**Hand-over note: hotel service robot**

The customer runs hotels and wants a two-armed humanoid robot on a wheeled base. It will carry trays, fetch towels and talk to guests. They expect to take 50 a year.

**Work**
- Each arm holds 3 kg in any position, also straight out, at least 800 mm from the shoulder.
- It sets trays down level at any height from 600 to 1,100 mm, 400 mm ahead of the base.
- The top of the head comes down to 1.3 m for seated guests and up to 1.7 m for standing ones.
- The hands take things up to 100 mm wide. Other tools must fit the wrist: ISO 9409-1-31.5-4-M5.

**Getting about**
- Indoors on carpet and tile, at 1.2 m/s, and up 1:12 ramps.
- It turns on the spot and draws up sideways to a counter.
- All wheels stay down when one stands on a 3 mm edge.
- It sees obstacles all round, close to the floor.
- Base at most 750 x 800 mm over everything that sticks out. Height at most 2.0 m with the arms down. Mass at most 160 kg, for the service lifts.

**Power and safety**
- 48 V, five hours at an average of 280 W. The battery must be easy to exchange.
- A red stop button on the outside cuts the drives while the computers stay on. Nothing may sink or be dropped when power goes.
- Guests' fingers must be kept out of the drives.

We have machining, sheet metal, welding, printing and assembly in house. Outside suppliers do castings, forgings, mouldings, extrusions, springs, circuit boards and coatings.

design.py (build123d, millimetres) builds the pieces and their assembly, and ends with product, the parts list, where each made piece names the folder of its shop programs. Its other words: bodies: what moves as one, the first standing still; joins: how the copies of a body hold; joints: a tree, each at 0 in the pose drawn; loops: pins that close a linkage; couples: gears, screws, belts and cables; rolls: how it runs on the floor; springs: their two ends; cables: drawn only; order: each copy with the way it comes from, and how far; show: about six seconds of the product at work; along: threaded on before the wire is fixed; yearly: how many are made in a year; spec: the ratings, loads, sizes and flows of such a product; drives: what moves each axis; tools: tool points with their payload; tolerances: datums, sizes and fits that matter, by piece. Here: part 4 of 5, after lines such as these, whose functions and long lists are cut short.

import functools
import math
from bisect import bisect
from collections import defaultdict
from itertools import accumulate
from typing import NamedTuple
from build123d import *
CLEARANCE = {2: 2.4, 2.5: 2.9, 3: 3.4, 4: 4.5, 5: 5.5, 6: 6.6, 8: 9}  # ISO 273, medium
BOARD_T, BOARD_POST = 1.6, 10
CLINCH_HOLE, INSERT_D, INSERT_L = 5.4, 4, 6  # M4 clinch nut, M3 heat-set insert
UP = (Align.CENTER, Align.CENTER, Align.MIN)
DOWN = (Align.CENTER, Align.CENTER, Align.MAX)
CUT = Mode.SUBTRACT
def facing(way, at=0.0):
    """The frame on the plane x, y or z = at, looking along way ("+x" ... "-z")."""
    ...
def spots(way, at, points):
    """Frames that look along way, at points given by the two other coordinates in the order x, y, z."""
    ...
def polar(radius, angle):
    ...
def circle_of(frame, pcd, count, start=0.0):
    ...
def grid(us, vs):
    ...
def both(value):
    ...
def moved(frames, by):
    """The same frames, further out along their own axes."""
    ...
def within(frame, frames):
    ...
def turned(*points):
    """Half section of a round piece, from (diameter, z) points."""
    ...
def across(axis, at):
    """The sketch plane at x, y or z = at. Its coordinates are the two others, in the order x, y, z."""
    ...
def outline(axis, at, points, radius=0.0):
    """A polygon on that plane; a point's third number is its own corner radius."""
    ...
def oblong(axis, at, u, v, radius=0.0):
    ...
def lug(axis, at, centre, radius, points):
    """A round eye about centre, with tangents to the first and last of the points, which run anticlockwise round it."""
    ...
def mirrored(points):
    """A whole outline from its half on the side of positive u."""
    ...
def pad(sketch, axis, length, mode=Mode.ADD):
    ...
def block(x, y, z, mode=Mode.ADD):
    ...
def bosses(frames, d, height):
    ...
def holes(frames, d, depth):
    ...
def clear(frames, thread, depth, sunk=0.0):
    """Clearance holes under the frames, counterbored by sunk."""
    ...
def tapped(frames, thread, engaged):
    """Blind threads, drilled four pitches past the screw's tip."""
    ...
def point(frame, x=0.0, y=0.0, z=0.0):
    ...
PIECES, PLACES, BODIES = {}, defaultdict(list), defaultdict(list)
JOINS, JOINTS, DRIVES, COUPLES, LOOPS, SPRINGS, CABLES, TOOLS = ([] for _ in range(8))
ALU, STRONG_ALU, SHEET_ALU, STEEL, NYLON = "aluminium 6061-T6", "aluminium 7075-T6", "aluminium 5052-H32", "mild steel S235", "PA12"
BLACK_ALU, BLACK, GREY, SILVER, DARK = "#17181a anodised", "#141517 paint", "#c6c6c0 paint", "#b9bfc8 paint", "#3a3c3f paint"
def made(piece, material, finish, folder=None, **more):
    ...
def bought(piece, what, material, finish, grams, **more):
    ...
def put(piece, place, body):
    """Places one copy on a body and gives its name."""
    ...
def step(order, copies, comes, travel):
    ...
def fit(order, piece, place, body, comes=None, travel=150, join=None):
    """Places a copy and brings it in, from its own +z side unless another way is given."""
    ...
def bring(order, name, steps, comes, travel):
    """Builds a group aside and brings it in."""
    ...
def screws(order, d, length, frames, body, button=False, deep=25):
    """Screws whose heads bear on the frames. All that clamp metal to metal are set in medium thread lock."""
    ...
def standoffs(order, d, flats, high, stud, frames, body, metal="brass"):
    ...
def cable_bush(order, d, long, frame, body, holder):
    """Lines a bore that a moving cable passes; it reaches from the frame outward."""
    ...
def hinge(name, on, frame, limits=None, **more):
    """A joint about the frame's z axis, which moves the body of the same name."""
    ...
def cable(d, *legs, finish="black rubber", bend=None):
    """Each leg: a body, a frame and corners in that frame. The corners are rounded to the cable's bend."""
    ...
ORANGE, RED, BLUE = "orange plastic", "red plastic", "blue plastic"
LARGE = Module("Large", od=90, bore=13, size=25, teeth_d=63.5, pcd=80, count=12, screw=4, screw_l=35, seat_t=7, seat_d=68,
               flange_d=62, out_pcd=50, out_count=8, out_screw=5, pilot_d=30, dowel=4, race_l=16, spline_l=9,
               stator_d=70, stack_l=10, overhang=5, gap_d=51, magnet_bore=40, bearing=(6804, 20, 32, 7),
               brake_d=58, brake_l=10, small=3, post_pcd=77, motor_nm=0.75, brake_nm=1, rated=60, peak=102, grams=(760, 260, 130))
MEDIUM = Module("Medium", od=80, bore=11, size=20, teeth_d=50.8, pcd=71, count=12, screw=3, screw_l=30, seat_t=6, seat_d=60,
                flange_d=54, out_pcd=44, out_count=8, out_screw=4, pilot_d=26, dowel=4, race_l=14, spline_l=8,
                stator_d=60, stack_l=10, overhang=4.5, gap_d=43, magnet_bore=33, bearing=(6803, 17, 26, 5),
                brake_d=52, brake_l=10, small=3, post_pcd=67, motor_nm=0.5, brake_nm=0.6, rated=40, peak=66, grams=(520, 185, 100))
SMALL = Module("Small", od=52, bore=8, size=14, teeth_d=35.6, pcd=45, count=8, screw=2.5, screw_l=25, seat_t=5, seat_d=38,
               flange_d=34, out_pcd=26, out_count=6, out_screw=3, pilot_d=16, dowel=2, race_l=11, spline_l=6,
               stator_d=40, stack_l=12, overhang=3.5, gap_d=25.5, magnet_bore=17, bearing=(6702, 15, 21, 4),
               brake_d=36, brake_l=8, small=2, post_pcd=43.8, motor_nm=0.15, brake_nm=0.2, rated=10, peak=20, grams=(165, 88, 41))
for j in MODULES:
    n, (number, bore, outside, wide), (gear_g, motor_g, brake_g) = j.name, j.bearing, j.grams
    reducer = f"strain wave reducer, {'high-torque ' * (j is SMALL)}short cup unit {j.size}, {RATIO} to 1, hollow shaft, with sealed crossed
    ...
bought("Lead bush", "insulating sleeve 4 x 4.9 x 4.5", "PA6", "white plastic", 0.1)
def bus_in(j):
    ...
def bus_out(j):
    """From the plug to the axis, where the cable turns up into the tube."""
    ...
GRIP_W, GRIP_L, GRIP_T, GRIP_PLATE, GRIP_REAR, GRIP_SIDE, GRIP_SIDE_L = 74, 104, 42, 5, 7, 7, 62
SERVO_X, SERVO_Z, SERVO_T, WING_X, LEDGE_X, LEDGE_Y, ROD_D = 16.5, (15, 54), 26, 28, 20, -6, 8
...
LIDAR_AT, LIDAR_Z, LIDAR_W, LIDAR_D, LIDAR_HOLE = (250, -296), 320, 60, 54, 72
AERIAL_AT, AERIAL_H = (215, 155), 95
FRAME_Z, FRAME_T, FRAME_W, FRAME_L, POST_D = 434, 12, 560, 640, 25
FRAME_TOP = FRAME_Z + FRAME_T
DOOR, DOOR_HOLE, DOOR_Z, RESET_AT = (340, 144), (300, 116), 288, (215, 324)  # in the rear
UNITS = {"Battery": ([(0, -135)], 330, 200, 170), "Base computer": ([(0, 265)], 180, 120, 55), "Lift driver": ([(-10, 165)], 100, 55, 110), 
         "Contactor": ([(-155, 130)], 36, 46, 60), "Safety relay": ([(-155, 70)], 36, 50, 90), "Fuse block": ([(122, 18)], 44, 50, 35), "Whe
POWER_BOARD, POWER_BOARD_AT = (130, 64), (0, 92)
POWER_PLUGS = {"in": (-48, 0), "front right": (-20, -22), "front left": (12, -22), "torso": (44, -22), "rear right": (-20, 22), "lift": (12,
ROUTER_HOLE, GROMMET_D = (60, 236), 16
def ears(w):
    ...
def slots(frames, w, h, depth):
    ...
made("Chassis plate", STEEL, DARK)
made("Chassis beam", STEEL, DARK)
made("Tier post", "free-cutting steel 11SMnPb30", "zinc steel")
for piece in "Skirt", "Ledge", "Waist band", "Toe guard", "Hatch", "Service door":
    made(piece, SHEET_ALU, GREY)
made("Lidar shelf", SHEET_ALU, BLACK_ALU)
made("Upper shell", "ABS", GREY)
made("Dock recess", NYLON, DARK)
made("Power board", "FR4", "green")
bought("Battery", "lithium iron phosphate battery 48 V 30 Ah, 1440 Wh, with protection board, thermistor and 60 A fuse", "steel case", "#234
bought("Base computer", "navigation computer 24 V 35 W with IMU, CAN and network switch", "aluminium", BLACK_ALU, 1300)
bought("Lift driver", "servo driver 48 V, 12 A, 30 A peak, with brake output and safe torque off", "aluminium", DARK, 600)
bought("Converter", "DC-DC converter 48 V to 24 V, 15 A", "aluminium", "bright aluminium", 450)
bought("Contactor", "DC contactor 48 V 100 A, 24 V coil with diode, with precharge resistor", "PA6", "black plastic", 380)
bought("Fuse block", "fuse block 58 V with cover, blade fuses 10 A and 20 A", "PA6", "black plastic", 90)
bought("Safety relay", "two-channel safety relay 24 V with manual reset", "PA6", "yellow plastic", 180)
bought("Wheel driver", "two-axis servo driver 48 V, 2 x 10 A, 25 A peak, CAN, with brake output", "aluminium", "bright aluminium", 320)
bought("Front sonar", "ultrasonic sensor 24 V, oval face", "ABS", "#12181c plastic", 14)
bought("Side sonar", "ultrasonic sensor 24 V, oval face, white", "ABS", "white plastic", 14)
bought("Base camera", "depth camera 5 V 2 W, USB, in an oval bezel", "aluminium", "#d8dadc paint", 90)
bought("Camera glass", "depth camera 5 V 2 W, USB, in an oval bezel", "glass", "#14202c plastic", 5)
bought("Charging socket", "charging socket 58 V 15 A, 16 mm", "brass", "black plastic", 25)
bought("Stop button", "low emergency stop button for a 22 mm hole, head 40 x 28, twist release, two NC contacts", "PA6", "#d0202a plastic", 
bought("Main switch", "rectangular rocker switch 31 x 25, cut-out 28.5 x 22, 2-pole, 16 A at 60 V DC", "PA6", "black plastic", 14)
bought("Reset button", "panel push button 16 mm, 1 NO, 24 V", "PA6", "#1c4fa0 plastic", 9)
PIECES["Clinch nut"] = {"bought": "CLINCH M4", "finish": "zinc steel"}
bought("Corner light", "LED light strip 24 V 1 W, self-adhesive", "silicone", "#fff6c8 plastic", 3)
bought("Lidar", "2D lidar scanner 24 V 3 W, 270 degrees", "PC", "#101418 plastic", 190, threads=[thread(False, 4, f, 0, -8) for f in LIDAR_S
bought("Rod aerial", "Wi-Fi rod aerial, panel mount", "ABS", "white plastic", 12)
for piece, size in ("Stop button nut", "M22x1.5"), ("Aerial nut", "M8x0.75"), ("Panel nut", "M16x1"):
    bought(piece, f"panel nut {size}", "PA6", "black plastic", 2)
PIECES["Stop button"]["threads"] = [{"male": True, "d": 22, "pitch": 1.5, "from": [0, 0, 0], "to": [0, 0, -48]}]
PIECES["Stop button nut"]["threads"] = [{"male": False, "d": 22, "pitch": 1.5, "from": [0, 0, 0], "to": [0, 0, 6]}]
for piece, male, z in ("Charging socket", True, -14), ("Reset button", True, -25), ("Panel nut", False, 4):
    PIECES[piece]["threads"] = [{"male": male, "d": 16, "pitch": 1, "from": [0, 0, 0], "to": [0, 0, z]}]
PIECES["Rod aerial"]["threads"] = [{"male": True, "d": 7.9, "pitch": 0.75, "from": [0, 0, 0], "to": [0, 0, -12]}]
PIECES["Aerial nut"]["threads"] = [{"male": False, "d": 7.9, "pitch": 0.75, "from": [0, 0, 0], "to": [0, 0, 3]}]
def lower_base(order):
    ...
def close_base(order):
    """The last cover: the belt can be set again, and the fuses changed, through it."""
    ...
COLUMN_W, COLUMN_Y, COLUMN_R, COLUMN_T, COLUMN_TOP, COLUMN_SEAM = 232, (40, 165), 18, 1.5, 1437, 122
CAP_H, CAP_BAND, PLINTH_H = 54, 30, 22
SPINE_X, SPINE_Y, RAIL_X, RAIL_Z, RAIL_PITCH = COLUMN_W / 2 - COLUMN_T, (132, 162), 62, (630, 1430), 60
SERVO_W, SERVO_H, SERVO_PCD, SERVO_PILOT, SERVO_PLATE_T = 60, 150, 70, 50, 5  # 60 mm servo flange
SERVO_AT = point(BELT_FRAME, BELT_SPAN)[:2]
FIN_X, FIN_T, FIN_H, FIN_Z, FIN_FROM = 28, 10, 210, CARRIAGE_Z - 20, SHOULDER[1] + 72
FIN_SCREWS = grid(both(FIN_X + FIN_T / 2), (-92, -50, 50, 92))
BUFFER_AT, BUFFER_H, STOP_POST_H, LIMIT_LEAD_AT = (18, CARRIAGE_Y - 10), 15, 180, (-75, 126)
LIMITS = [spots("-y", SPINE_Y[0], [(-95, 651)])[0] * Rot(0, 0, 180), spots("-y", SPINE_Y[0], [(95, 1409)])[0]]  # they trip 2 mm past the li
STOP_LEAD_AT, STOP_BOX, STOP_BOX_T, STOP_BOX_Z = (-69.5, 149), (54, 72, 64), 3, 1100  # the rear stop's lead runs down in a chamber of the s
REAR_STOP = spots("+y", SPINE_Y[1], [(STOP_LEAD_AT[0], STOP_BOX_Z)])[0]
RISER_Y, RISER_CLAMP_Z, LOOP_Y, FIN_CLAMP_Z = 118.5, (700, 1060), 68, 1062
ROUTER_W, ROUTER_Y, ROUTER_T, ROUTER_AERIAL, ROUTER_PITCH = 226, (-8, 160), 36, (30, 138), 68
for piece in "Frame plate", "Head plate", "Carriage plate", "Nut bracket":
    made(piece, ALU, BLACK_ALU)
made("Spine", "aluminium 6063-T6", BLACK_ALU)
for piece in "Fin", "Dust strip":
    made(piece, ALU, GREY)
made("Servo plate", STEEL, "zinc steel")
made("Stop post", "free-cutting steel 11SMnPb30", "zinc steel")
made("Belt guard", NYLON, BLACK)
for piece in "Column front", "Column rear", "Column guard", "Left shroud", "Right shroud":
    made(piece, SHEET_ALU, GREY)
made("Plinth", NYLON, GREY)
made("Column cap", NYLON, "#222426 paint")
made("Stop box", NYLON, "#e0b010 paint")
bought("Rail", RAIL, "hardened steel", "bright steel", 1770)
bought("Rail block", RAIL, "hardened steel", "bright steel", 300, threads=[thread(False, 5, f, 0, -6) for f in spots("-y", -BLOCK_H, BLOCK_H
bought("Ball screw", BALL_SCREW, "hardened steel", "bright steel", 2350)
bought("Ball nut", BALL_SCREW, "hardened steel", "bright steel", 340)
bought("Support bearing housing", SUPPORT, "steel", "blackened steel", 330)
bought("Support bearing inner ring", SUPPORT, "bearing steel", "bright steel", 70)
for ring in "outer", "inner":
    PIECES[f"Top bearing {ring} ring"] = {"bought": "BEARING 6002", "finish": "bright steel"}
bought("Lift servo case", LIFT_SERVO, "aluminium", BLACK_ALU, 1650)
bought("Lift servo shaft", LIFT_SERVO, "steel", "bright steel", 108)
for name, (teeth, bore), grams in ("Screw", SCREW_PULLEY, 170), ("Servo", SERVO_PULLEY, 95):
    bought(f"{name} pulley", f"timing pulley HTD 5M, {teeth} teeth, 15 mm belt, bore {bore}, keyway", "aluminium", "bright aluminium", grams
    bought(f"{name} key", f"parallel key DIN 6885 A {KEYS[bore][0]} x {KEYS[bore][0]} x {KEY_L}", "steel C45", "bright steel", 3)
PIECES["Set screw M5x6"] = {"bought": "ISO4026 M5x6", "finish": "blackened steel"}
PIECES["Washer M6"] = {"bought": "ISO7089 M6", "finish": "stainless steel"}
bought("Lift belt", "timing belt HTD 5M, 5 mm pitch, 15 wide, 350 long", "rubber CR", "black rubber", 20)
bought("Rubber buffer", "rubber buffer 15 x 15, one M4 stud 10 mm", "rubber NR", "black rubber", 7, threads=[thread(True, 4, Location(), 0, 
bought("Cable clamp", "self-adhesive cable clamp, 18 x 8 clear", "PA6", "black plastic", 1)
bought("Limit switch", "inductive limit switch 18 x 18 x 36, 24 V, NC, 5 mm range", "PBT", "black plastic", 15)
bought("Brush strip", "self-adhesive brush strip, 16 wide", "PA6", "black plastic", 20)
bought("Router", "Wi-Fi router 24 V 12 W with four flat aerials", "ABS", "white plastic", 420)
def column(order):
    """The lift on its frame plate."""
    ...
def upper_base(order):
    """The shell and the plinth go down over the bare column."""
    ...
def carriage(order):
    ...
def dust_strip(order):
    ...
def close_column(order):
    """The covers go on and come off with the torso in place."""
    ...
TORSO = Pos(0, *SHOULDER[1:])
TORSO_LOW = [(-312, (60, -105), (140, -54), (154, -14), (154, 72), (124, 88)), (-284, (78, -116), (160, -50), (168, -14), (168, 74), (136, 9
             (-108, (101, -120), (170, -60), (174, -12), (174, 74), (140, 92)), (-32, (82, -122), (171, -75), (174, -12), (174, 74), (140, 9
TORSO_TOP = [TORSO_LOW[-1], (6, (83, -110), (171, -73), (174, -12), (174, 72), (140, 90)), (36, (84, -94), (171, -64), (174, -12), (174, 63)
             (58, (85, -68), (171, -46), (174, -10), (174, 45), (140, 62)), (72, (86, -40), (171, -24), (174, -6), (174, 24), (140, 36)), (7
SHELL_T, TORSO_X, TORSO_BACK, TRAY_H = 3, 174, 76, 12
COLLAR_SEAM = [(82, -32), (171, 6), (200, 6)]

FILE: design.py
CHEST_SEAM = [(171, -49), (107, -106), (86, -263), (57, -313)]
COLLAR_SLOT, COLLAR_SLOT_AT = (22, 5), (120, 8)
NECK_OPENING, NECK_SWING = (both(79), (-92, 48)), 96
RING_R, RING_OUT, PANEL_Y, PANEL_Z = 77, 181, (-8, 62), -166
VENT_Y, VENT_Z = [-3 + 10 * k for k in range(7)], [-184 - 10 * k for k in range(10)]
DISPLAY, DISPLAY_Z = (72, 38), -81
PLATE_X, SIDE_T, PLATE_T, PLATE_FRONT, PLATE_BACK, PLATE_LOW, PLATE_R, FRONT_T = 138, 10, 8, -44, 64, -300, 62, 5
PLATE_OUT, PLATE_MID, SHELF_Z, NECK_Y = PLATE_X + SIDE_T, PLATE_X + SIDE_T / 2, 22, -5
BACK_SCREWS = grid(both(PLATE_MID), (-280, -190, -100, -20))
FRONT_SCREWS = grid(both(PLATE_MID), (-280, -100))
SHELF_SCREWS = grid((-60, -25, 25, 60), [SHELF_Z + PLATE_T / 2])
CHEST_SCREW_Z, BELLY_SCREW = (-28, -50), (0, -245)
CHEST_SCREWS = spots("-y", -PLATE_R, grid(both(PLATE_MID), CHEST_SCREW_Z)) + spots("-y", PLATE_FRONT - FRONT_T, [BELLY_SCREW])
FLANK_SCREWS = spots("-y", PLATE_FRONT - FRONT_T, [(109, -150), (108, -180), (76, -294)])
COLLAR_SCREWS = spots("+z", SHELF_Z + PLATE_T, grid(both(70), [-50]))
REAR_HOLES, TRAY_SCREW_Y = grid(both(110), (-260, -70)), (-10, 45)
REAR_SCREWS = spots("+y", PLATE_BACK + PLATE_T, REAR_HOLES)
TRAY_SCREWS = spots("-z", PLATE_LOW, grid(both(PLATE_MID), TRAY_SCREW_Y))
COMPUTER, COMPUTER_Z, HUB_BOARD, HUB_BOARD_Z, SPEAKER, SPEAKER_Z = (120, 110, 62), -225, (110, 60), -110, (60, 40, 24), -163
HUB_PLUGS = {"in": (0, 21), "left arm": (32, 20), "right arm": (-32, 20), "neck yaw": (-18, -22), "neck pitch": (0, -22), "computer": (18, -22), "left fan": (38, -22), "right fan": (-38, -22)}
TRAY_HOLE = 104, 48
HUB_POSTS = grid(both(HUB_BOARD[0] / 2 - 5), (HUB_BOARD_Z - HUB_BOARD[1] / 2 + 5, HUB_BOARD_Z + HUB_BOARD[1] / 2 - 5))
FAN_AT, FAN_W, FAN_T, FAN_PITCH, FAN_WIRE = (22, -228), 60, 15, 50, 1.6
FAN_SCREWS, GRILLE_SCREWS = [[(FAN_AT[0] + k * FAN_PITCH / 2, FAN_AT[1] + slant * k * FAN_PITCH / 2) for k in both(1)] for slant in (1, -1)]


def torso_section(row, inset):
    z, *creases = row
    shrink = [(-0.3, 1), (-0.95, 0.7), (-1, 0.1), (-1, -0.55), (-0.3, -1)]
    return outline("z", z, mirrored([(x + inset * u, y + inset * v) for (x, y), (u, v) in zip(creases, shrink)]))


@functools.cache
def torso_skin(inset=0.0):
    """The torso as one solid: facets below, a smooth crown over the shoulders."""
    low = [(TORSO_LOW[0][0] - bool(inset), *TORSO_LOW[0][1:]), *TORSO_LOW[1:]]
    top = [(row[0] - inset * max(row[0], 0) / 70, *row[1:]) for row in TORSO_TOP]
    return loft([torso_section(row, inset) for row in low], ruled=True, mode=Mode.PRIVATE) + loft([torso_section(row, inset) for row in top], mode=Mode.PRIVATE)


@functools.cache
def torso_shell():
    with BuildPart() as shell:
        add(torso_skin())
        add(torso_skin(SHELL_T), mode=CUT)
        holes([facing("+x", 200)], SOCKET_FLANGE + 4, 60)
        holes([facing("-x", -200)], SOCKET_FLANGE + 4, 60)
    return shell.part


def seam_cut(points, shift, y=-200, long=400, mode=CUT):
    pad(outline("y", y, [(x, z + shift) for x, z in points]), "y", long, mode)


def above_collar():
    return mirrored([*COLLAR_SEAM, (200, 100)])


def shell_posts(frames, skin):
    for frame in frames:
        add(frame * Cylinder(6, 90, align=UP, mode=Mode.PRIVATE) & skin)
    holes(moved(frames, 100), 3.8, 100)
    holes(moved(frames, 100), 7, 96)


def make_collar():
    with BuildPart() as collar:
        add(torso_shell())
        seam_cut(above_collar(), SEAM_GAP, mode=Mode.INTERSECT)
        pad(oblong("z", SHELF_Z + PLATE_T + 2, *NECK_OPENING, 16), "z", 80, CUT)
        for sign in both(1):  # the well round the neck reaches down to the shelf
            add(Pos(sign * (NECK_OPENING[0][1] + 1.5), -28, SHELF_Z + PLATE_T) * Box(3, 96, 60, align=UP, mode=Mode.PRIVATE) & torso_skin(1))
            block((sign * 62, sign * (NECK_OPENING[0][1] + 3)), (-60, -40), (SHELF_Z + PLATE_T, SHELF_Z + PLATE_T + 3))
        clear(moved(COLLAR_SCREWS, 3), 3, 3)
        slots([f * Rot(0, 0, 90) for f in spots("-y", -120, grid(both(COLLAR_SLOT_AT[0]), [COLLAR_SLOT_AT[1]]))], *COLLAR_SLOT, 50)
    return collar.part


def make_neck_well():
    """The black liner of the collar's opening."""
    floor, (u, v) = SHELF_Z + PLATE_T + 3, NECK_OPENING
    plan = lambda z, inset: oblong("z", z, (u[0] + inset, u[1] - inset), (v[0] + inset, v[1] - inset), 16 - inset)
    with BuildPart() as well:
        pad(plan(floor, 0.4), "z", 60)
        pad(plan(floor + 2, 2.4), "z", 60, CUT)
        add(torso_skin(), mode=Mode.INTERSECT)
        holes([Pos(0, NECK_Y, floor + 2)], NECK_SWING, 2)
        clear(moved(COLLAR_SCREWS, 5), 3, 2)
    return well.part


def chest_outline(grow):
    return mirrored([(x + grow, z - grow) for x, z in [(200, 20), (200, CHEST_SEAM[0][1]), *CHEST_SEAM]])


def make_chest_plate():
    with BuildPart() as chest:
        add(torso_shell())
        seam_cut(chest_outline(0), 0, long=200 - 45, mode=Mode.INTERSECT)
        seam_cut(above_collar(), 0)
        shell_posts(CHEST_SCREWS, torso_skin(1))
        pad(oblong("y", -130, both(DISPLAY[0] / 2 - 2), (DISPLAY_Z - DISPLAY[1] / 2 + 2, DISPLAY_Z + DISPLAY[1] / 2 - 2), 2), "y", 20, CUT)
    return chest.part


def make_left_flank():
    with BuildPart() as flank:
        add(torso_shell())
        block((30, 200), (-200, TORSO_BACK), (-400, 100), Mode.INTERSECT)
        seam_cut(above_collar(), 0)
        seam_cut(chest_outline(SEAM_GAP), 0, long=200 - 45 + SEAM_GAP)
        shell_posts(FLANK_SCREWS, torso_skin(1))
        holes(spots("+x", TORSO_X + 1, grid(VENT_Y, VENT_Z)), 4.5, 14)
    return flank.part


def make_right_flank():
    return mirror(make_left_flank(), Plane.YZ)


def make_back_shell():
    with BuildPart() as back:
        add(torso_shell())
        block(both(200), (TORSO_BACK + SEAM_GAP, 200), (-400, 100), Mode.INTERSECT)
        seam_cut(above_collar(), 0)
        block(both(FIN_X + FIN_T + 2), (0, 200), (FIN_Z - SHOULDER[2] - FIN_H / 2 - 2, 100), CUT)
        shell_posts(REAR_SCREWS, torso_skin(1))
    return back.part


def make_left_shoulder_ring():
    """About the shoulder's axis: a bevelled ring with the panel under it."""
    foot = SHOULDER[0] + PITCH_OUT - LARGE.out - SOCKET_L + SOCKET_T
    frames = circle_of(facing("+x", foot), RING_PCD, 4, 45)
    with BuildPart() as ring:
        pad(outline("x", TORSO_X + 0.2, [(PANEL_Y[0], -55, 0), (PANEL_Y[0], PANEL_Z, 3), (PANEL_Y[1], PANEL_Z, 3), (PANEL_Y[1] + 6, -20, 0)]), "x", 2)
        add(facing("+x") * revolve(turned((SOCKET_D + 1, TORSO_X + 0.2), (2 * RING_R, TORSO_X + 0.2), (2 * RING_R, TORSO_X + 2), (SOCKET_D + 12, RING_OUT), (SOCKET_D + 1, RING_OUT)), Axis.Z, mode=Mode.PRIVATE))
        holes([facing("+x", RING_OUT)], SOCKET_D + 1, 20)
        bosses(frames, 9, TORSO_X + 1 - foot)
        clear(moved(frames, 40), 3, 40, 40 - (TORSO_X + 1 - foot))
    return ring.part


def make_right_shoulder_ring():
    return mirror(make_left_shoulder_ring(), Plane.YZ)


def make_torso_tray():
    z, *creases = TORSO_LOW[0]
    with BuildPart() as tray:
        pad(torso_section((z - TRAY_H, *creases), 12), "z", TRAY_H - 0.5)
        pad(torso_section((z - TRAY_H + 3, *creases), 15), "z", TRAY_H, CUT)
        for frame in TRAY_SCREWS:
            bosses([frame], 11, PLATE_LOW - z + TRAY_H - 1)
        clear(moved(TRAY_SCREWS, 28), 3, 28, 24)
        holes([Pos(*TRAY_HOLE, z)], GROMMET_D + 4, TRAY_H)
    return tray.part


def make_torso_foot():
    """The bright plate under the tray."""
    with BuildPart() as foot:
        pad(torso_section((0, *TORSO_LOW[0][1:]), -2), "z", 3)
        holes([Pos(*TRAY_HOLE, 3)], GROMMET_D, 3)
        holes(spots("+z", 3, grid(both(PLATE_MID), TRAY_SCREW_Y)), 7, 3)
    return foot.part


def make_grommet():
    """Its groove takes a 3 mm plate that stands on z = 0."""
    bore, head, bead = GROMMET_D - 4, GROMMET_D + 5, GROMMET_D + 1.2
    with BuildPart() as grommet:
        revolve(turned((bore, -2), (head, -2), (head, 0), (GROMMET_D, 0), (GROMMET_D, 3), (bead, 3), (GROMMET_D - 1, 6), (bore, 6)), Axis.Z)
    return grommet.part


def make_side_plate():
    """Lies flat; x is the robot's y."""
    edge = lambda looks, x, zs: spots(looks, x, [(z, SIDE_T / 2) for z in zs])
    with BuildPart() as plate:
        pad(lug("z", 0, (0, 0), PLATE_R, [(-PLATE_R, -64), (PLATE_FRONT, -78), (PLATE_FRONT, PLATE_LOW), (PLATE_BACK, PLATE_LOW), (PLATE_BACK, -6)]), "z", SIDE_T)
        holes([Pos(0, 0, SIDE_T)], SOCKET_PILOT, SIDE_T)
        holes([Pos(*FAN_AT, SIDE_T)], FAN_W - 4, SIDE_T)
        pad(oblong("z", 0, (-22, 42), (-175, -85), 14), "z", SIDE_T, CUT)
        holes(moved(SOCKET_SCREWS, SOCKET_L + SIDE_T), 5, SIDE_T)
        holes(spots("+z", SIDE_T, FAN_SCREWS + GRILLE_SCREWS), 4, SIDE_T)
        tapped(edge("+x", PLATE_BACK, [z for _, z in BACK_SCREWS[:4]]), 5, 8)
        tapped(edge("-x", PLATE_FRONT, [z for _, z in FRONT_SCREWS[:2]]), 4, 8)
        tapped(edge("-x", -PLATE_R, CHEST_SCREW_Z), 3, 6)
        tapped(spots("-y", PLATE_LOW, [(y, SIDE_T / 2) for y in TRAY_SCREW_Y]), 3, 6)
    return plate.part


def flat_spots(t, points):
    return spots("+z", t, points)


def make_back_plate():
    """Lies flat; y is the robot's z."""
    fin = FIN_Z - SHOULDER[2]
    with BuildPart() as plate:
        pad(outline("z", 0, mirrored([(PLATE_OUT + 2, PLATE_LOW), (PLATE_OUT + 2, -6), (90, -6), (75, SHELF_Z + PLATE_T + 2)]), 4), "z", PLATE_T)
        for sign in both(1):
            pad(oblong("z", 0, sorted((sign * 82, sign * 126)), (-240, -90), 14), "z", PLATE_T, CUT)
        pad(oblong("z", 0, both(20), (-66, -20), 12), "z", PLATE_T, CUT)  # cables from the column
        clear(flat_spots(PLATE_T, BACK_SCREWS + [(x, fin + z) for x, z in FIN_SCREWS]), 5, PLATE_T)
        clear(flat_spots(PLATE_T, SHELF_SCREWS), 4, PLATE_T)
        holes(flat_spots(PLATE_T, HUB_POSTS + REAR_HOLES), 3, PLATE_T)
    return plate.part


def make_front_plate():
    with BuildPart() as plate:
        pad(outline("z", 0, mirrored([(100, PLATE_LOW - 2), (PLATE_OUT + 1, PLATE_LOW + 10), (PLATE_OUT + 1, -80)]), 4), "z", FRONT_T)
        pad(oblong("z", 0, both(92), (-150, -96), 14), "z", FRONT_T, CUT)
        clear(flat_spots(FRONT_T, FRONT_SCREWS), 4, FRONT_T)
        holes(flat_spots(FRONT_T, [BELLY_SCREW] + [(s * f.position.X, f.position.Z) for f in FLANK_SCREWS for s in both(1)]), 3, FRONT_T)
        holes(flat_spots(FRONT_T, [(x, COMPUTER_Z) for x, _ in ears(COMPUTER[0])] + [(x, SPEAKER_Z) for x, _ in ears(SPEAKER[0])]), 4, FRONT_T)
    return plate.part


def make_neck_shelf():
    with BuildPart() as shelf:
        pad(oblong("z", 0, both(78), (-62, PLATE_BACK), 5), "z", PLATE_T)
        holes([Pos(0, NECK_Y, PLATE_T)], NECK_OUTPUT[0] + 2, PLATE_T)
        clear(circle_of(Pos(0, NECK_Y, PLATE_T), NECK_CASE[3], 4, 45), 3, PLATE_T, 3)
        holes(moved(COLLAR_SCREWS, -SHELF_Z), 3, PLATE_T)
        tapped(spots("+y", PLATE_BACK, [(x, PLATE_T / 2) for x, _ in SHELF_SCREWS]), 4, 8)
    return shelf.part


def make_display():
    with BuildPart() as display:
        with BuildSketch():
            RectangleRounded(*DISPLAY, 3)
        extrude(amount=1.2)
        with BuildSketch():
            RectangleRounded(DISPLAY[0] - 4.4, DISPLAY[1] - 4.4, 2)
        extrude(amount=-10)
    return display.part


def make_fan():
    with BuildPart() as fan:
        with BuildSketch():
            RectangleRounded(FAN_W, FAN_W, 4)
            Circle(FAN_W / 2 - 2, mode=CUT)
            Circle(12)
            with PolarLocations(20, 5):
                Rectangle(18, 3, rotation=20)
            with GridLocations(FAN_PITCH, FAN_PITCH, 2, 2):
                Circle(CLEARANCE[4] / 2, mode=CUT)
        extrude(amount=FAN_T)
    return fan.part


def make_fan_guard():
    with BuildPart() as guard:
        with BuildSketch():
            for radius in 28, 20, 12:
                Circle(radius)
                Circle(radius - FAN_WIRE, mode=CUT)
            for angle in both(45):
                Rectangle(FAN_PITCH * math.sqrt(2), FAN_WIRE, rotation=angle)
            with GridLocations(FAN_PITCH, FAN_PITCH, 2, 2):
                Circle(4)
                Circle(CLEARANCE[4] / 2, mode=CUT)
        extrude(amount=FAN_WIRE)
    return guard.part


# ---------------------------------------------------------------- neck and head, in the torso's frame
NECK_CASE, NECK_OUTPUT = (48, 44, 30, 39, 3, 8), (30, 9, 22, 3, 14, 8)
NOD_AT, NOD_X, NOD_T, NOD_POSE = (-36, 142), 14, 6, 20
NECK_FOOT = SHELF_Z + NECK_OUTPUT[1]
RIM_Y, RIM_BAND, HEAD_T_WALL = -80, (48, 14), 2.5
# Rows: z, half width, depth of the face, depth of the back, fullness.
HEAD_ROWS = [(64, 6, 5, 6, 2), (66, 17, 16, 16, 2), (72, 31, 29, 29, 2.1), (85, 47, 46, 46, 2.3), (108, 62, 66, 62, 2.4), (150, 75, 93, 73, 2.4), (205, 81, 115, 78, 2.6), (255, 77, 106, 74, 2.5),
             (295, 65, 86, 61, 2.4), (323, 49, 62, 45, 2.2), (339, 32, 39, 29, 2.1), (346, 18, 21, 16, 2), (348, 6, 7, 6, 2)]
HOOD_W, HOOD = 116, [(-120, 192), (-180, 192), (-191, 160), (-163, 144), (-120, 144)]
BRIDGE_Z, BRIDGE_H, BRIDGE_T, BROW_Z = 190, 26, 9, 285
HEAD_SCREWS = spots("+y", RIM_Y, grid(both(63), [BRIDGE_Z + 7]) + grid(both(38), [BROW_Z]))
NECK_ROWS = [(NECK_FOOT + 4, -38, 38, -40, 40, 2.6), (60, -37, 37, -39, 36, 2.6), (85, -36, 36, -46, 29, 2.8), (110, -35, 35, -52, 20, 3), (NOD_AT[1] - 2, -35, 35, -55, 4, 3)]
NOD_FRAME = Pos(0, *NOD_AT) * facing("-x", NOD_X)
NOD_OUT = NOD_X + NECK_OUTPUT[1]
BRIDGE_SCREWS = spots("-y", RIM_Y, grid([NOD_OUT + 5], (BRIDGE_Z - 7, BRIDGE_Z + 7)))


@functools.cache
def head_half(side, inset=0.0):
    """The face (-1) or the back of the head (+1), shrunk by inset."""
    middle, *widest, _ = max(HEAD_ROWS, key=lambda row: row[1])
    tall, rows = HEAD_ROWS[-1][0] - middle, []
    for z, *sizes, n in HEAD_ROWS:
        w, face, back = (size * (1 - inset / most) for size, most in zip(sizes, widest))
        rows.append((z - inset * (z - middle) / tall, -w, w, RIM_Y - face, RIM_Y + back, n, RIM_Y - side * (inset > 0)))
    return lofted(rows, side=side)


def hood_body(inset):
    with BuildPart() as hood:
        with BuildSketch(across("x", inset - HOOD_W / 2)):
            with BuildLine():
                Polyline(*HOOD, close=True)
            make_face()
            if inset:
                offset(amount=-inset, kind=Kind.INTERSECTION)
        extrude(amount=HOOD_W - 2 * inset)
        fillet(hood.edges().filter_by(lambda e: e.center().Y < HOOD[0][0] - 10), 4 - inset)
    return hood.part


def hood_face():
    """The frame on the face that the camera looks through."""
    (y0, z0), (y1, z1) = HOOD[2:4]
    return Pos(0, (y0 + y1) / 2, (z0 + z1) / 2) * Rot(180 + math.degrees(math.atan2(z1 - z0, y1 - y0)), 0, 0)


def make_visor():
    with BuildPart() as visor:
        add(head_half(-1))
        add(head_half(-1, HEAD_T_WALL), mode=CUT)
        add(hood_body(-0.1), mode=CUT)
        for frame in HEAD_SCREWS:
            add(frame * Cylinder(4.5, 110, align=DOWN, mode=Mode.PRIVATE) & head_half(-1, 1))
        holes(HEAD_SCREWS, INSERT_D, INSERT_L + 2)
    return visor.part


def make_camera_hood():
    with BuildPart() as hood:
        add(hood_body(0))
        add(hood_body(2), mode=CUT)
        add(head_half(-1, 8), mode=CUT)
        holes(within(hood_face(), [Pos(x, 0) for x in both(34)]), 13, 2)
    return hood.part


def make_head_camera():
    with BuildPart() as camera:
        pad(oblong("z", -20, both(45), both(10), 6), "z", 20)
        holes([Pos(x, 0) for x in both(34)], 10, 1)
    return camera.part


def neck_way():
    pad(oblong("y", RIM_Y + 4, both(42), (0, NOD_AT[1] + 34), 16), "y", 120, CUT)


def behind_rim(mode):
    pad(outline("x", -100, [(RIM_Y + RIM_BAND[0], 50), (100, 50), (100, 370), (RIM_Y + RIM_BAND[1], 370)]), "x", 200, mode)


def make_head_rim():
    """The pale band round the face, with two bridges; the neck holds the lower one."""
    with BuildPart() as rim:
        add(head_half(1, -2))
        add(head_half(1, 6), mode=CUT)
        behind_rim(CUT)
        block(both(77), (RIM_Y, RIM_Y + BRIDGE_T), (BRIDGE_Z - BRIDGE_H / 2, BRIDGE_Z + BRIDGE_H / 2))
        pad(outline("y", RIM_Y, mirrored([(68, BROW_Z - 8), (63, BROW_Z + 8)])), "y", BRIDGE_T)
        neck_way()
        clear(BRIDGE_SCREWS + moved(HEAD_SCREWS, BRIDGE_T), 3, BRIDGE_T)
    return rim.part


def make_head_back():
    with BuildPart() as back:
        add(head_half(1))
        add(head_half(1, HEAD_T_WALL), mode=CUT)
        behind_rim(Mode.INTERSECT)
        neck_way()
        for frame in moved(HEAD_SCREWS, BRIDGE_T):
            add(frame * Cylinder(5, 70, align=UP, mode=Mode.PRIVATE) & head_half(1, 1))
        clear(moved(HEAD_SCREWS, BRIDGE_T + 75), 3, 75, 72)
    return back.part


def make_neck_post():
    """Stands on the yaw output and carries the nod actuator."""
    inner = NOD_X
    with BuildPart() as post:
        pad(lug("x", inner, NOD_AT, 25, [(NECK_Y - 17, 80, 20), (NECK_Y - 17, NECK_FOOT + NOD_T), (NECK_Y + 17, NECK_FOOT + NOD_T), (NECK_Y + 9, 70)]), "x", 8)
        pad(lug("z", NECK_FOOT, (0, NECK_Y), 17, [(inner, NECK_Y - 17.01), (inner + 8, NECK_Y - 17.01), (inner + 8, NECK_Y + 17.01), (inner, NECK_Y + 17.01)]), "z", NOD_T)
        holes([Pos(0, NECK_Y, NECK_FOOT + NOD_T)], NECK_OUTPUT[4], NOD_T)
        clear(circle_of(Pos(0, NECK_Y, NECK_FOOT + NOD_T), NECK_OUTPUT[2], 6, 30), 3, NOD_T)
        face = Pos(0, *NOD_AT) * facing("+x", inner + 8)
        holes([face], NECK_OUTPUT[0] + 2, 8)
        clear(circle_of(face, NECK_CASE[3], 4, 45), 3, 8, 3)
        holes(spots("+x", inner + 8, NECK_COVER_SCREWS), 3, 8)
    return post.part


NECK_COVER_SCREWS = [(NECK_Y, 58), (NECK_Y - 8, 92)]


def make_neck_cover():
    with BuildPart() as cover:
        add(lofted(NECK_ROWS))
        add(lofted(NECK_ROWS, COVER_T), mode=CUT)
        holes(spots("+x", 50, [NOD_AT]), NECK_CASE[0] + 8, 100)
        block(both(50), (-80, NOD_AT[0]), (NOD_AT[1] - 38, NOD_AT[1]), CUT)
        screw_pockets(spots("+x", NOD_X + 8, NECK_COVER_SCREWS), lofted(NECK_ROWS, 1))
    return cover.part


def make_head_bracket():
    face = Pos(0, *NOD_AT) * facing("+x", NOD_OUT + 10)
    with BuildPart() as bracket:
        pad(lug("x", NOD_OUT, NOD_AT, 16, [(RIM_Y + BRIDGE_T + 17, BRIDGE_Z + BRIDGE_H / 2), (RIM_Y + BRIDGE_T, BRIDGE_Z + BRIDGE_H / 2), (RIM_Y + BRIDGE_T, BRIDGE_Z - BRIDGE_H / 2)]), "x", 10)
        holes([face], NECK_OUTPUT[4], 10)
        clear(circle_of(face, NECK_OUTPUT[2], 6), 3, 10)
        tapped(moved(BRIDGE_SCREWS, -BRIDGE_T), 3, 7)
    return bracket.part


for piece in "Side plate", "Back plate", "Front plate", "Neck shelf", "Neck post", "Head bracket":
    made(piece, ALU, BLACK_ALU)
for piece in "Collar", "Chest plate", "Left flank", "Right flank", "Back shell", "Head rim":
    made(piece, NYLON, SILVER)
for piece in "Left shoulder ring", "Right shoulder ring", "Torso tray", "Neck well", "Neck cover", "Head back":
    made(piece, NYLON, BLACK)
made("Torso foot", SHEET_ALU, SILVER)
made("Visor", NYLON, "#07090b paint")
made("Camera hood", NYLON, DARK)
made("Hub board", "FR4", "green")
actuator("Neck actuator", "hollow servo actuator 48 V 30 W, strain wave reducer 11, 100 to 1, 5 N m, with absolute encoder and driver", 290, NECK_CASE, NECK_OUTPUT)
bought("Vision computer", "embedded GPU computer 24 V 60 W with heat sink, CAN and USB", "aluminium", BLACK_ALU, 1100)
bought("Speaker", "boxed loudspeaker 4 ohm 5 W with microphone, USB", "ABS", "black plastic", 90)
bought("Display", "LED text display 5 V 2 W, 72 x 38, USB", "PC", "#1a1212 plastic", 30)
bought("Grommet", "push-in cable grommet for a 16 mm hole in 3 mm sheet", "rubber EPDM", "black rubber", 2)
bought("Fan", "axial fan 60 x 60 x 15, 12 V 2 W", "PBT", "black plastic", 45)
bought("Fan guard", "wire fan guard 60 mm", "steel wire", "chrome", 8)
PIECES["Insert M3"] = {"bought": "INSERT M3x6", "finish": "brass"}
bought("Head camera", "stereo depth camera 5 V 2 W, USB, 90 x 20 x 20", "aluminium", "#0c0d10 paint", 70)


def torso_frame(order):
    steps, at, ahead = [], TORSO, (0, -1, 0)
    fit(steps, "Back plate", at * facing("-y", PLATE_BACK + PLATE_T), "lift")
    for x in PLATE_X, -PLATE_OUT:
        side = []
        fit(side, "Side plate", at * facing("+x", x), "lift")
        sign, inward, outward = (1, "-x", "+x") if x > 0 else (-1, "+x", "-x")
        fit(side, "Fan", at * spots(inward, sign * PLATE_X, [FAN_AT])[0], "lift", travel=30)
        for looks, face, points, long in (inward, PLATE_X - FAN_T, FAN_SCREWS, 25), (outward, PLATE_OUT, GRILLE_SCREWS, 8):
            fit(side, "Fan guard", at * spots(looks, sign * face, [FAN_AT])[0], "lift", travel=20)
            screws(side, 4, long, within(at, moved(spots(looks, sign * face, points), FAN_WIRE)), "lift")
        bring(steps, f"side plate {x}", side, ahead, 40)
    shelf, yaw = [], at * Pos(0, NECK_Y) * facing("-z", SHELF_Z)
    fit(shelf, "Neck shelf", at * Pos(0, 0, SHELF_Z), "lift")
    motor = put("Neck actuator case", yaw, "lift"), put("Neck actuator output", yaw * Rot(0, 0, 30), "neck yaw")
    step(shelf, motor, (0, 0, -1), 40)
    screws(shelf, 3, 10, circle_of(at * Pos(0, NECK_Y, SHELF_Z + PLATE_T - 3), NECK_CASE[3], 4, 45), "lift")
    bring(steps, "neck shelf", shelf, ahead, 40)
    for d, points in (5, BACK_SCREWS), (4, SHELF_SCREWS):
        screws(steps, d, 16, within(at, spots("+y", PLATE_BACK + PLATE_T, points)), "lift")
    bring(order, "torso frame", steps, ahead, 60)
    screws(order, 5, 20, spots("-y", FIN_FROM - PLATE_T, [(x, FIN_Z + z) for x, z in FIN_SCREWS]), "lift")
    standoffs(order, 3, 5, BOARD_POST, 6, within(at, spots("-y", PLATE_BACK, HUB_POSTS)), "lift")
    fit(order, "Hub board", at * Pos(0, 0, HUB_BOARD_Z) * facing("-y", PLATE_BACK - BOARD_POST), "lift")
    screws(order, 3, 8, within(at, spots("-y", PLATE_BACK - BOARD_POST - BOARD_T, HUB_POSTS)), "lift", button=True)
    steps = []
    fit(steps, "Front plate", at * facing("-y", PLATE_FRONT), "lift")
    for piece, frame, w in ("Vision computer", Pos(0, 0, COMPUTER_Z) * facing("+y", PLATE_FRONT), COMPUTER[0]), ("Speaker", Pos(0, 0, SPEAKER_Z) * facing("-y", PLATE_FRONT - FRONT_T), SPEAKER[0]):
        fit(steps, piece, at * frame, "lift", travel=30)
        screws(steps, 4, 8, within(at * frame, spots("+z", 3, ears(w))), "lift")
    bring(order, "front plate", steps, ahead, 120)
    screws(order, 4, 12, within(at, spots("-y", PLATE_FRONT - FRONT_T, FRONT_SCREWS)), "lift")
    hinge("neck yaw", "lift", at * Pos(0, NECK_Y, NECK_FOOT), (-90, 90), after={"neck pitch": -NOD_POSE})  # the whole range with the head level; bowed, the chin meets the collar
    DRIVES.append({"joint": "neck yaw", "by": list(motor), "rated": 5, "peak": 11, "speed": 90})


def close_torso(order):
    at, ahead, steps = TORSO, (0, -1, 0), []
    tray = fit(steps, "Torso tray", at, "lift")
    foot = at * Pos(0, 0, TORSO_LOW[0][0] - TRAY_H - 3)
    plate = fit(steps, "Torso foot", foot, "lift", (0, 0, -1), 20, (tray, "glue"))
    fit(steps, "Grommet", foot * Pos(*TRAY_HOLE), "lift", (0, 0, -1), 20, (plate, "snap"))
    bring(order, "tray", steps, (0, 0, -1), 50)
    screws(order, 3, 10, within(at, moved(TRAY_SCREWS, 4)), "lift")
    order.append({"put": [put("Back shell", at, "lift")], "path": [[0, 25, 0], [0, 0, -330]]})
    screws(order, 3, 10, within(at, moved(REAR_SCREWS, 4)), "lift")
    for sign, side in (1, "Left"), (-1, "Right"):
        fit(order, f"{side} flank", at, "lift", (sign, 0, 0), 170)
        screws(order, 3, 8, [at * Pos((sign - 1) * f.position.X, 0) * f for f in moved(FLANK_SCREWS, 4)], "lift")
    steps = []
    chest = fit(steps, "Chest plate", at, "lift")
    (z0, (_, y0), *_), (z1, (_, y1), *_) = TORSO_LOW[2:]
    fit(steps, "Display", at * Pos(0, y0 + (y1 - y0) * (DISPLAY_Z - z0) / (z1 - z0), DISPLAY_Z) * Rot(90 + math.degrees(math.atan2(y0 - y1, z1 - z0)), 0, 0), "lift", travel=30, join=(chest, "glue"))
    bring(order, "chest", steps, ahead, 100)
    screws(order, 3, 10, within(at, moved(CHEST_SCREWS[:4], 4)), "lift")
    screws(order, 3, 8, within(at, moved(CHEST_SCREWS[4:], 4)), "lift")
    fit(order, "Collar", at, "lift", travel=130)
    fit(order, "Neck well", at, "lift", travel=70)
    screws(order, 3, 12, within(at, moved(COLLAR_SCREWS, 5)), "lift")
    for sign, side in (1, "Left"), (-1, "Right"):
        fit(order, f"{side} shoulder ring", at, "lift", (sign, 0, 0), 50)
        screws(order, 3, 25, circle_of(at * facing("+x" if sign > 0 else "-x", sign * (TORSO_X + 1)), RING_PCD, 4, 45), "lift")


def head(order):
    at, steps = TORSO, []
    post = fit(order, "Neck post", at, "neck yaw", travel=60)
    cable_bush(order, NECK_OUTPUT[4], 3, at * Pos(0, NECK_Y, NECK_FOOT + NOD_T - 3), "neck yaw", post)
    screws(order, 3, 12, circle_of(at * Pos(0, NECK_Y, NECK_FOOT + NOD_T), NECK_OUTPUT[2], 6, 30), "neck yaw")
    order.append({"put": [put("Neck cover", at, "neck yaw")], "path": [[0, -22, 38], [0, -9, 25], [0, 0, 80]]})
    screws(order, 3, 10, within(at, spots("+x", NOD_X + 11, NECK_COVER_SCREWS)), "neck yaw")
    motor = put("Neck actuator case", at * NOD_FRAME, "neck yaw"), put("Neck actuator output", at * NOD_FRAME, "neck pitch")
    step(order, motor, (-1, 0, 0), 40)
    screws(order, 3, 10, circle_of(at * Pos(0, *NOD_AT) * facing("+x", NOD_X + 5), NECK_CASE[3], 4, 45), "neck yaw")
    fit(order, "Head bracket", at, "neck pitch", (1, 0, 0), 30)
    screws(order, 3, 16, circle_of(at * Pos(0, *NOD_AT) * facing("+x", NOD_OUT + 10), NECK_OUTPUT[2], 6), "neck pitch")
    fit(order, "Head rim", at, "neck pitch", (0, -1, 0), 60)
    screws(order, 3, 16, within(at, BRIDGE_SCREWS), "neck pitch")
    fit(order, "Head back", at, "neck pitch", (0, 1, 0), 90)
    visor = fit(steps, "Visor", at, "neck pitch")
    for frame in within(at, HEAD_SCREWS):
        fit(steps, "Insert M3", frame, "neck pitch", travel=15, join=(visor, "press"))  # set hot
    hood = fit(steps, "Camera hood", at, "neck pitch", (0, 1, 0), 115, (visor, "glue"))
    fit(steps, "Head camera", at * hood_face() * Pos(0, 0, -2), "neck pitch", (0, 1, 0), 115, (hood, "glue"))
    bring(order, "face", steps, (0, -1, 0), 60)
    screws(order, 3, 18, within(at, moved(HEAD_SCREWS, BRIDGE_T + 3)), "neck pitch", deep=60)
    hinge("neck pitch", "neck yaw", at * Pos(0, *NOD_AT) * facing("+x"), (-20 - NOD_POSE, 40 - NOD_POSE))
    DRIVES.append({"joint": "neck pitch", "by": list(motor), "rated": 5, "peak": 11, "speed": 90})


# ---------------------------------------------------------------- the whole robot, in the order of assembly
ORDER = []
lower_base(ORDER)
column(ORDER)
upper_base(ORDER)
carriage(ORDER)
dust_strip(ORDER)
torso_frame(ORDER)
ARMS = [arm(ORDER, "left", 1), arm(ORDER, "right", -1)]
for each in ARMS:
    next(each)
close_torso(ORDER)
for each in ARMS:
    next(each, None)
head(ORDER)
close_column(ORDER)
close_base(ORDER)

# ---------------------------------------------------------------- cables
WORLD = Location()
LANE_X, LANE_Z, LANE_STEP, PORT_STEP = 174, 326, 4, 7  # the sensors' leads run beside the battery
LOOP_X, LOOP_TOP, LOOP_LOW = (SPINE_X - 13, FIN_X + FIN_T + 5), 1130, 820  # the loop that hangs in the column
FOOT_COIL, SIDE_COIL = Pos(162, 38, 608) * Rot(0, 0, 42) * facing("-y"), Pos(134, -4, 1012) * facing("+x")
HANGING = 150

def port(piece, u, k=0):
    places, _, _, high = UNITS[piece]
    return places[k][0] + u, places[k][1], CHASSIS_TOP + high + 8


def power_port(plug, dx=0):
    return POWER_BOARD_AT[0] + POWER_PLUGS[plug][0] + dx, POWER_BOARD_AT[1] + POWER_PLUGS[plug][1], CHASSIS_TOP + BOARD_POST + BOARD_T + 8


def hub_port(plug):
    return HUB_PLUGS[plug][0], PLATE_BACK - BOARD_POST - BOARD_T - 6, HUB_BOARD_Z + HUB_PLUGS[plug][1]


def arch(start, end, z, *via):
    """Up from one socket, across at the height z and down to another."""
    return start, (*start[:2], z), *[(*p, z) for p in via], (*end[:2], z), end


def base_cable(d, *points, **how):
    cable(d, ("base", WORLD, *points), **how)


def supply_cables():
    base_cable(7, *arch(port("Battery", -100), port("Contactor", -7), 426, (-162, -10)), finish=RED)
    base_cable(7, *arch(port("Contactor", 7), power_port("in", -4), 322), finish=RED)
    base_cable(7, *arch(port("Battery", -80), (-60, -12, 330), 420), (*power_port("in", 4)[:2], 330), power_port("in", 4))
    base_cable(5, *arch(port("Battery", 100), port("Fuse block", -12), 418), finish=RED)
    socket, (plus, minus) = FRONT + SKIN + DOCK_DEEP + 14, [DOCK_Z + v for v in both(3)]
    base_cable(5, (0, socket, plus), (0, -256, plus), (LANE_X, -256, plus), (LANE_X, -30, 298), (*port("Fuse block", 12)[:2], 298), port("Fuse block", 12), finish=RED)
    base_cable(5, (0, socket, minus), *arch((0, -256, minus), port("Battery", 0), 418))
    switch = [(SIDE - 13, SWITCH_AT[0] + v, SWITCH_AT[1] + SWITCH[1] / 2 - 2) for v in both(6)]
    base_cable(4, *arch(port("Fuse block", 0), switch[0], 300, (150, 60), (280, 205)), finish=RED)
    base_cable(4, *arch(switch[1], port("Converter", 36), 308, (276, 190), (130, 50)), finish=RED)
    base_cable(4, *arch(port("Converter", 29), port("Battery", 29), 418))
    base_cable(4, *arch(port("Converter", 22), port("Base computer", 0), 372, (48, 120)))
    base_cable(3, *arch(port("Converter", -36), port("Safety relay", 10), 340))
    for k in both(2):  # a pair for each channel of the stop button
        contact = STOP_AT[0], STOP_AT[1] + k
        base_cable(3, (SIDE - 48, *contact), (225, *contact), (150, 100, 380 + k), (-155 - k, 100, 380 + k), (-155 - k, 70 - k, 380 + k), port("Safety relay", -k), finish="yellow plastic")
    x, y, z = port("Safety relay", -8)  # the rear stop has both channels in one lead
    base_cable(4, point(REAR_STOP, z=STOP_BOX[2] - 48), (*STOP_LEAD_AT, STOP_BOX_Z), (*STOP_LEAD_AT, 395), (x, y - 4, 395), (x, y - 4, z), finish="yellow plastic")
    base_cable(3, *arch(port("Safety relay", -10), port("Contactor", 0), 335), finish="yellow plastic")
    base_cable(5, *arch(power_port("lift"), port("Lift driver", -26), 360))
    base_cable(3, *arch(port("Safety relay", -6), port("Lift driver", -14), 366), finish="yellow plastic")
    x, z = RESET_AT
    for k in both(1.2):
        base_cable(2, (x, -FRONT - 25, z + k), (x, -FRONT - 50, z + k), (120, 215, 374 + k), (-100, 215, 374 + k), (*port("Safety relay", 6 - k)[:2], 374 + k), port("Safety relay", 6 - k), finish="yellow plastic")


def bus_cables():
    """CAN, from driver to driver round the chassis."""
    driver = lambda k, u: port("Wheel driver", u, k)
    base_cable(3, *arch(port("Base computer", -6), driver(3, 7), 314, (150, 150)))
    base_cable(3, *arch(driver(3, -7), driver(2, -7), 268))
    base_cable(3, *arch(driver(2, 7), driver(0, -7), 290, (249, -24), (-249, -24)))
    base_cable(3, *arch(driver(0, 7), driver(1, 7), 268))
    base_cable(3, *arch(driver(1, -7), port("Lift driver", -33), 350, (-180, 160)))


def wheel_cables():
    for k, (sx, sy) in enumerate(grid(both(1), both(1))):
        corner = next(name for name, signs in CORNERS.items() if signs == (sx, sy))
        at, hand = Pos(sx * TRACK / 2, sy * WHEELBASE / 2) * Rot(0, 0, 90 - 90 * sx), -sx * sy
        top = CHASSIS_TOP + STEER_H
        base_cable(5, *arch(power_port(corner), port("Wheel driver", -sx * 14, k), 278 + 3 * sy, *([(sx * 110, -14), (sx * 222, -14)] if sy < 0 else [(sx * 110, 160), (sx * 220, 160)])))
        base_cable(5, *arch(port("Wheel driver", sx * 14, k), point(at, 20, hand * 18, top), top + 18))
        cable(5, ("base", WORLD, *arch(port("Wheel driver", 0, k), point(at), top + 18)[:3]),
              (f"{corner} steering", at, (0, 0, WHEEL_LEAD_Z), (-94, hand * 2 * WHEEL_LEAD_Y, WHEEL_LEAD_Z)), (f"{corner} swing", at, (-94, 0, WHEEL_D / 2), (-4, 0, WHEEL_D / 2)))


def sensor_cables():
    for sign in both(1):
        sonar, side, light = FRONT + 18, sign * (SIDE - 18), BASE_L / 2 - BASE_R - LIGHT_RUN + 5
        starts = [[(sign * SONAR_X, sonar, SONAR_Z), (sign * SONAR_X, sonar + 22, SONAR_Z - 3), (sign * 160, -262, SONAR_Z - 3), (sign * LANE_X, -240)],
                  *[[(side, y, SONAR_Z), (sign * 270, y, SONAR_Z), (sign * 240, 0.86 * y), (sign * LANE_X, 0.86 * y)] for y in SIDE_SONAR_Y],
                  *[[(sign * SIDE, v * light, LIGHT_Z + LIGHT_H / 2), (sign * 298, v * light, LIGHT_Z + LIGHT_H / 2), (sign * 298, v * 225), (sign * LANE_X, v * 225)] for v in both(1)],
                  [(sign * AERIAL_AT[0], AERIAL_AT[1], DECK_Z - 12), (sign * AERIAL_AT[0], AERIAL_AT[1], 390), (sign * LANE_X, 165)],
                  [(sign * (LIDAR_AT[0] - 21), -sign * (-LIDAR_AT[1] - 21), LIDAR_Z + 30), (sign * 200, -sign * 246, LIDAR_Z + 30), (sign * LANE_X, -sign * 215)]]
        if sign > 0:
            starts.append([(0, FRONT + 24, BASE_CAMERA_Z), (0, -300, BASE_CAMERA_Z), (LANE_X, -250)])
        for k, start in enumerate(starts):
            z, end = LANE_Z + LANE_STEP * k, port("Base computer", sign * (60 - PORT_STEP * k))
            run = [(sign * LANE_X, 215, z)] * (start[-1][1] < 200)
            base_cable(2.5, *[(*p, z)[:3] for p in start], *run, (*end[:2], z), end)


def column_cables():
    servo, low = (SERVO_AT[0] + SERVO_W / 2, SERVO_AT[1], FRAME_Z + SERVO_H - 30), FRAME_TOP + 22
    base_cable(6, *arch(port("Lift driver", 26), (76, 106, low), 385), (48, servo[1], low), (-18, servo[1], low), (-18, *servo[1:]), servo, finish=ORANGE)
    lower, upper = LIMITS
    base_cable(2.5, point(lower, 0, -18, 9), point(lower, 0, -32, 9), point(lower, 0, -32, 25), point(lower, 0, 25, 25), (*LIMIT_LEAD_AT, 596), *arch((*LIMIT_LEAD_AT, 0), port("Lift driver", 4), 358)[1:])
    lane = LOOP_X[0], RISER_Y + 6.5
    base_cable(2.5, point(upper, 0, -18, 9), point(upper, 0, -32, 9), (*lane, RISER_CLAMP_Z[1] + 250), *arch((*lane, 0), port("Lift driver", 12), 368)[1:])
    window = TORSO.position.Z - 44
    for k, (d, start, ends) in enumerate(((7, power_port("torso"), [(0, 20, -44), (0, 20, hub_port("in")[2]), hub_port("in")]),
                                          (6, port("Converter", 8), [(12, 10, -44), (12, 10, -140), (12, 46, -165), (12, 46, COMPUTER_Z), computer_port(12)]))):
        riser, y, z, top = (LOOP_X[0], RISER_Y - 5 + 7 * k), LOOP_Y + 3.5 - 7 * k, FIN_Z + 4 - 8 * k, LOOP_TOP + 7 * k
        cable(d, ("base", WORLD, start, (*start[:2], 340 + 10 * k), (*riser, 340 + 10 * k), (*riser, top), (LOOP_X[0], y, top)),
              ("lift", WORLD, (LOOP_X[0], y, LOOP_LOW), (LOOP_X[1], y, LOOP_LOW), (LOOP_X[1], y, z), (FIN_X + FIN_T / 2, 30, z), (FIN_X + FIN_T / 2, -25, z), (12 * k, -70, z), (12 * k, -110, window)), ("lift", TORSO, *ends))


def computer_port(u):
    return u, PLATE_FRONT + COMPUTER[2] + 8, COMPUTER_Z


def torso_cables():
    def from_computer(u):
        return computer_port(u), (u, 44, COMPUTER_Z), (u, 44, -160)

    def from_hub(plug):
        x, y, z = hub_port(plug)
        return (x, y, z), (x, y - 22, z)

    under = SHELF_Z - NECK_CASE[1]
    lens = hood_face() * Pos(0, 0, -22)
    cable(3, ("lift", TORSO, *from_computer(0), (0, 20, -150), *from_hub("computer")[::-1]))
    cable(3, ("lift", TORSO, *from_computer(-10), (-10, -20, -130), (-10, -70, -110), (0, -90, DISPLAY_Z), (0, -111, DISPLAY_Z)))
    cable(3, ("lift", TORSO, *from_computer(-20), (-20, -20, -130), (-10, -98, -130), (0, -98, SPEAKER_Z), (0, PLATE_FRONT - FRONT_T - SPEAKER[2] - 8, SPEAKER_Z)))
    for sign, side in (1, "left"), (-1, "right"):
        cable(2.5, ("lift", TORSO, *from_hub(f"{side} fan"), (sign * (PLATE_X - 8), FAN_AT[0], -165), (sign * (PLATE_X - 8), FAN_AT[0], FAN_AT[1] + FAN_W / 2)))
    cable(3, ("lift", TORSO, *from_hub("neck yaw"), (-14, NECK_Y, -60), (-14, NECK_Y, under)))
    cable(3, ("lift", TORSO, *from_hub("neck pitch"), (1.8, NECK_Y, -60), (1.8, NECK_Y, 0)), ("neck yaw", TORSO, (1.8, NECK_Y, 60), (-14, NOD_AT[0], 95), (-14, NOD_AT[0], NOD_AT[1] - NECK_CASE[0] / 2 + 2)))
    cable(3, ("lift", TORSO, *from_computer(-30), (-30, NECK_Y - 10, -120), (-1.8, NECK_Y, -70), (-1.8, NECK_Y, 0)), ("neck yaw", TORSO, (-1.8, NECK_Y, 60), (0, -30, 100), (0, -66, 122)),
          ("neck pitch", TORSO, (0, -100, 130), (0, -125, 185)), ("neck pitch", TORSO * lens, (0, 0, -14), (0, 0, 0)))
    for side, (*_, motors) in FRAMES.items():
        x, y, z = bus_in(LARGE)
        cable(4, ("lift", TORSO, *from_hub(f"{side} arm")), ("lift", motors[0], (x + 55, y, z), bus_in(LARGE)))


def arm_cables(side, sign):
    """The bus runs from each driver through its joint's tube to the next driver."""
    names, (_, f1, f2, f3, f4, f5, f6, _, tool), motors = FRAMES[side]
    sizes, carriers = (LARGE, LARGE, MEDIUM, MEDIUM, SMALL, SMALL, SMALL), ["lift", *names]
    yoke, neck, lever = ROLL_SEAT - LARGE.out - YOKE_T + 2.5, PITCH_OUT + 8.3, LEVER_IN + 5.5
    ways = [(f1, (neck, 0, 0), (neck, 46.5, 0), (-36, 46.5, 0)),
            (f2, (0, yoke, 0), (0, yoke, ROOF_Z + ROOF_GRIP + 2.6), (0, -36, ROOF_Z + ROOF_GRIP + 2.6)),
            (f3, (0, 0, 100), (-12, 0, 44), (-62, 0, 44), (-62, 0, 19)),
            (f4, (sign * lever, 0, 0), (sign * lever, -35, 35), (sign * 30, -36, 37), (sign * 19, -FOREARM_DROP - 2, 42)),
            (f5, (0, 0, -120), (-18, 0, -62), (-41, 0, -42)),
            (f6, (WRIST_OUT + WRIST_T + 4, 0, 0), (WRIST_OUT + WRIST_T + 4, -41, 14), (0, -41, 14))]
    for k, run in enumerate(ways):
        cable(4 if k < 3 else 3, (carriers[k], motors[k], *bus_out(sizes[k])), (names[k], *run), (names[k], motors[k + 1], bus_in(sizes[k + 1])))
    cable(2.5, (names[6], tool, (-GRIP_W / 2 + 9, 4, 30), (-SERVO_X, 4, 30)))
    for y in 3, 5:
        cable(1.2, (names[6], tool, (-GRIP_W / 2 + 9, y, 47), (-SERVO_X, y, 47)), finish=RED)
    loop, (coupler, spare), slack = GRIPPER_LEADS[side]
    for k, start in enumerate(([(names[6], tool * GRIP_SOCKET[0], (0, 0, 14), (0, 0, 26)), (names[4], WORLD, *loop)], [(names[4], WORLD, *spare)])):
        off = 4.4 * k
        cable(4, *start, (names[4], Pos(off, 0, -off), *slack), (names[3], f4, (sign * (22 + off), -68, 90), (sign * (22 + off), -86, 40), (sign * (10 + off), -58 - off, -22)),
              (names[2], f3, (-30, sign * (54 + off), -10), (-66 - off, sign * 36, 14), (-70 - off, sign * 5, 19 - off)), (names[2], motors[3], Vector(bus_in(MEDIUM)) + (-5 - off, -4.4 * sign, 0)), bend=HANGING)
    for piece, a, b in ("Lead coupler", *loop[coupler:coupler + 2]), ("Spare plug", spare[0], 2 * Vector(spare[0]) - Vector(spare[1])):
        a, b = Vector(a), Vector(b)
        fit(ORDER, piece, Location(Plane((a + b) / 2 if piece == "Lead coupler" else a, z_dir=b - a)), names[4], (0, 0, -1), 40)


# Under each wrist: the gripper lead's loop; the run that carries its coupler, and the end of the spare lead; the slack that both share.
GRIPPER_LEADS = {"left": ([(294, -528, 885), (312, -516, 850), (334, -488, 880), (324, -490, 932), (302, -506, 932), (296, -518, 890), (314, -510, 856), (332, -474, 814)], (6, [(314, -524, 836), (316, -520, 868), (332, -492, 850)]),
                          [(339, -445, 796), (340, -395, 814), (336, -320, 859), (345, -240, 898)]),
                 "right": ([(-340, -524, 892), (-314, -486, 832), (-286, -430, 796), (-312, -470, 796), (-344, -530, 784), (-352, -546, 818), (-338, -506, 850), (-304, -462, 812)], (0, [(-258, -420, 764), (-266, -424, 792), (-290, -440, 796)]),
                           [(-282, -420, 780), (-293, -380, 839), (-314, -300, 906)])}


def coil(frame, wide, high, turns, start, rise):
    """Corners of a hank of cable, eight to a turn."""
    return [point(frame, polar(wide / 2 - 4 * (k // 8), start - 45 * k)[0], polar(high / 2 - 4 * (k // 8), start - 45 * k)[1], rise * k / 8) for k in range(round(8 * turns) + 1)]


def router_cables():
    rear, side = [(x, ROUTER_Y[1], COLUMN_TOP + CAP_H + 22) for x in (104, 90, 76)], COLUMN_W / 2 + 14
    base_cable(4, rear[0], (112, 178, 1505), (side, 160, 1470), (side, 176, 1400), (side, 150, 1320), (side, 96, 1262), (side, 160, 1190), (ROUTER_HOLE[0], 176, 1100), (ROUTER_HOLE[0], 176, 640), (*ROUTER_HOLE, 570), (*ROUTER_HOLE, 380),
               (*port("Base computer", 6)[:2], 330), port("Base computer", 6), finish="white plastic", bend=40)
    for k in 0, 1:
        off = 5.5 * k
        cable(4.5, ("base", WORLD, rear[k + 1], (112, 200 + 20 * k, 1518), (side + 4, 188 + 58 * k, 1460), (side + 5 + off, 172, 1380), (side + 5 + off, 77, 1262), (side + 5 + off, 22, 1125),
                    *coil(SIDE_COIL * Pos(0, 0, off), 160 - 24 * k, 175 - 12 * k, 1.25, 80, 2), (side + off, 85, 800), (side + 2 + off, 100, 700),
                    *coil(FOOT_COIL * Pos(0, 0, off), 112 - 20 * k, 150 - 22 * k, 2.25 - k, 20, 5), (152 + off, -30, DECK_Z + 4), (135 + off, -145, DECK_Z + 3), (112 + off, -140, 570), (140 + off, -110, 690)),
              ("lift", WORLD, (158 + off, -118, 795)), ("lift", TORSO, (TRAY_HOLE[0] - 2.7 + off, TRAY_HOLE[1], -375), (TRAY_HOLE[0] - 2.7 + off, TRAY_HOLE[1], -285), (26 + 10 * k, 48, -262), (26 + 10 * k, 48, COMPUTER_Z), computer_port(26 + 10 * k)), bend=60)


bought("Lead coupler", "M8 in-line coupler, 4 pins, keyed", "brass", "nickel", 18)
bought("Spare plug", "M12 cable plug with dust cap, 48 V and CAN, for another tool", "PA6", "black plastic", 7)
supply_cables()
bus_cables()
wheel_cables()
sensor_cables()
column_cables()
torso_cables()
arm_cables("left", 1)
arm_cables("right", -1)
router_cables()
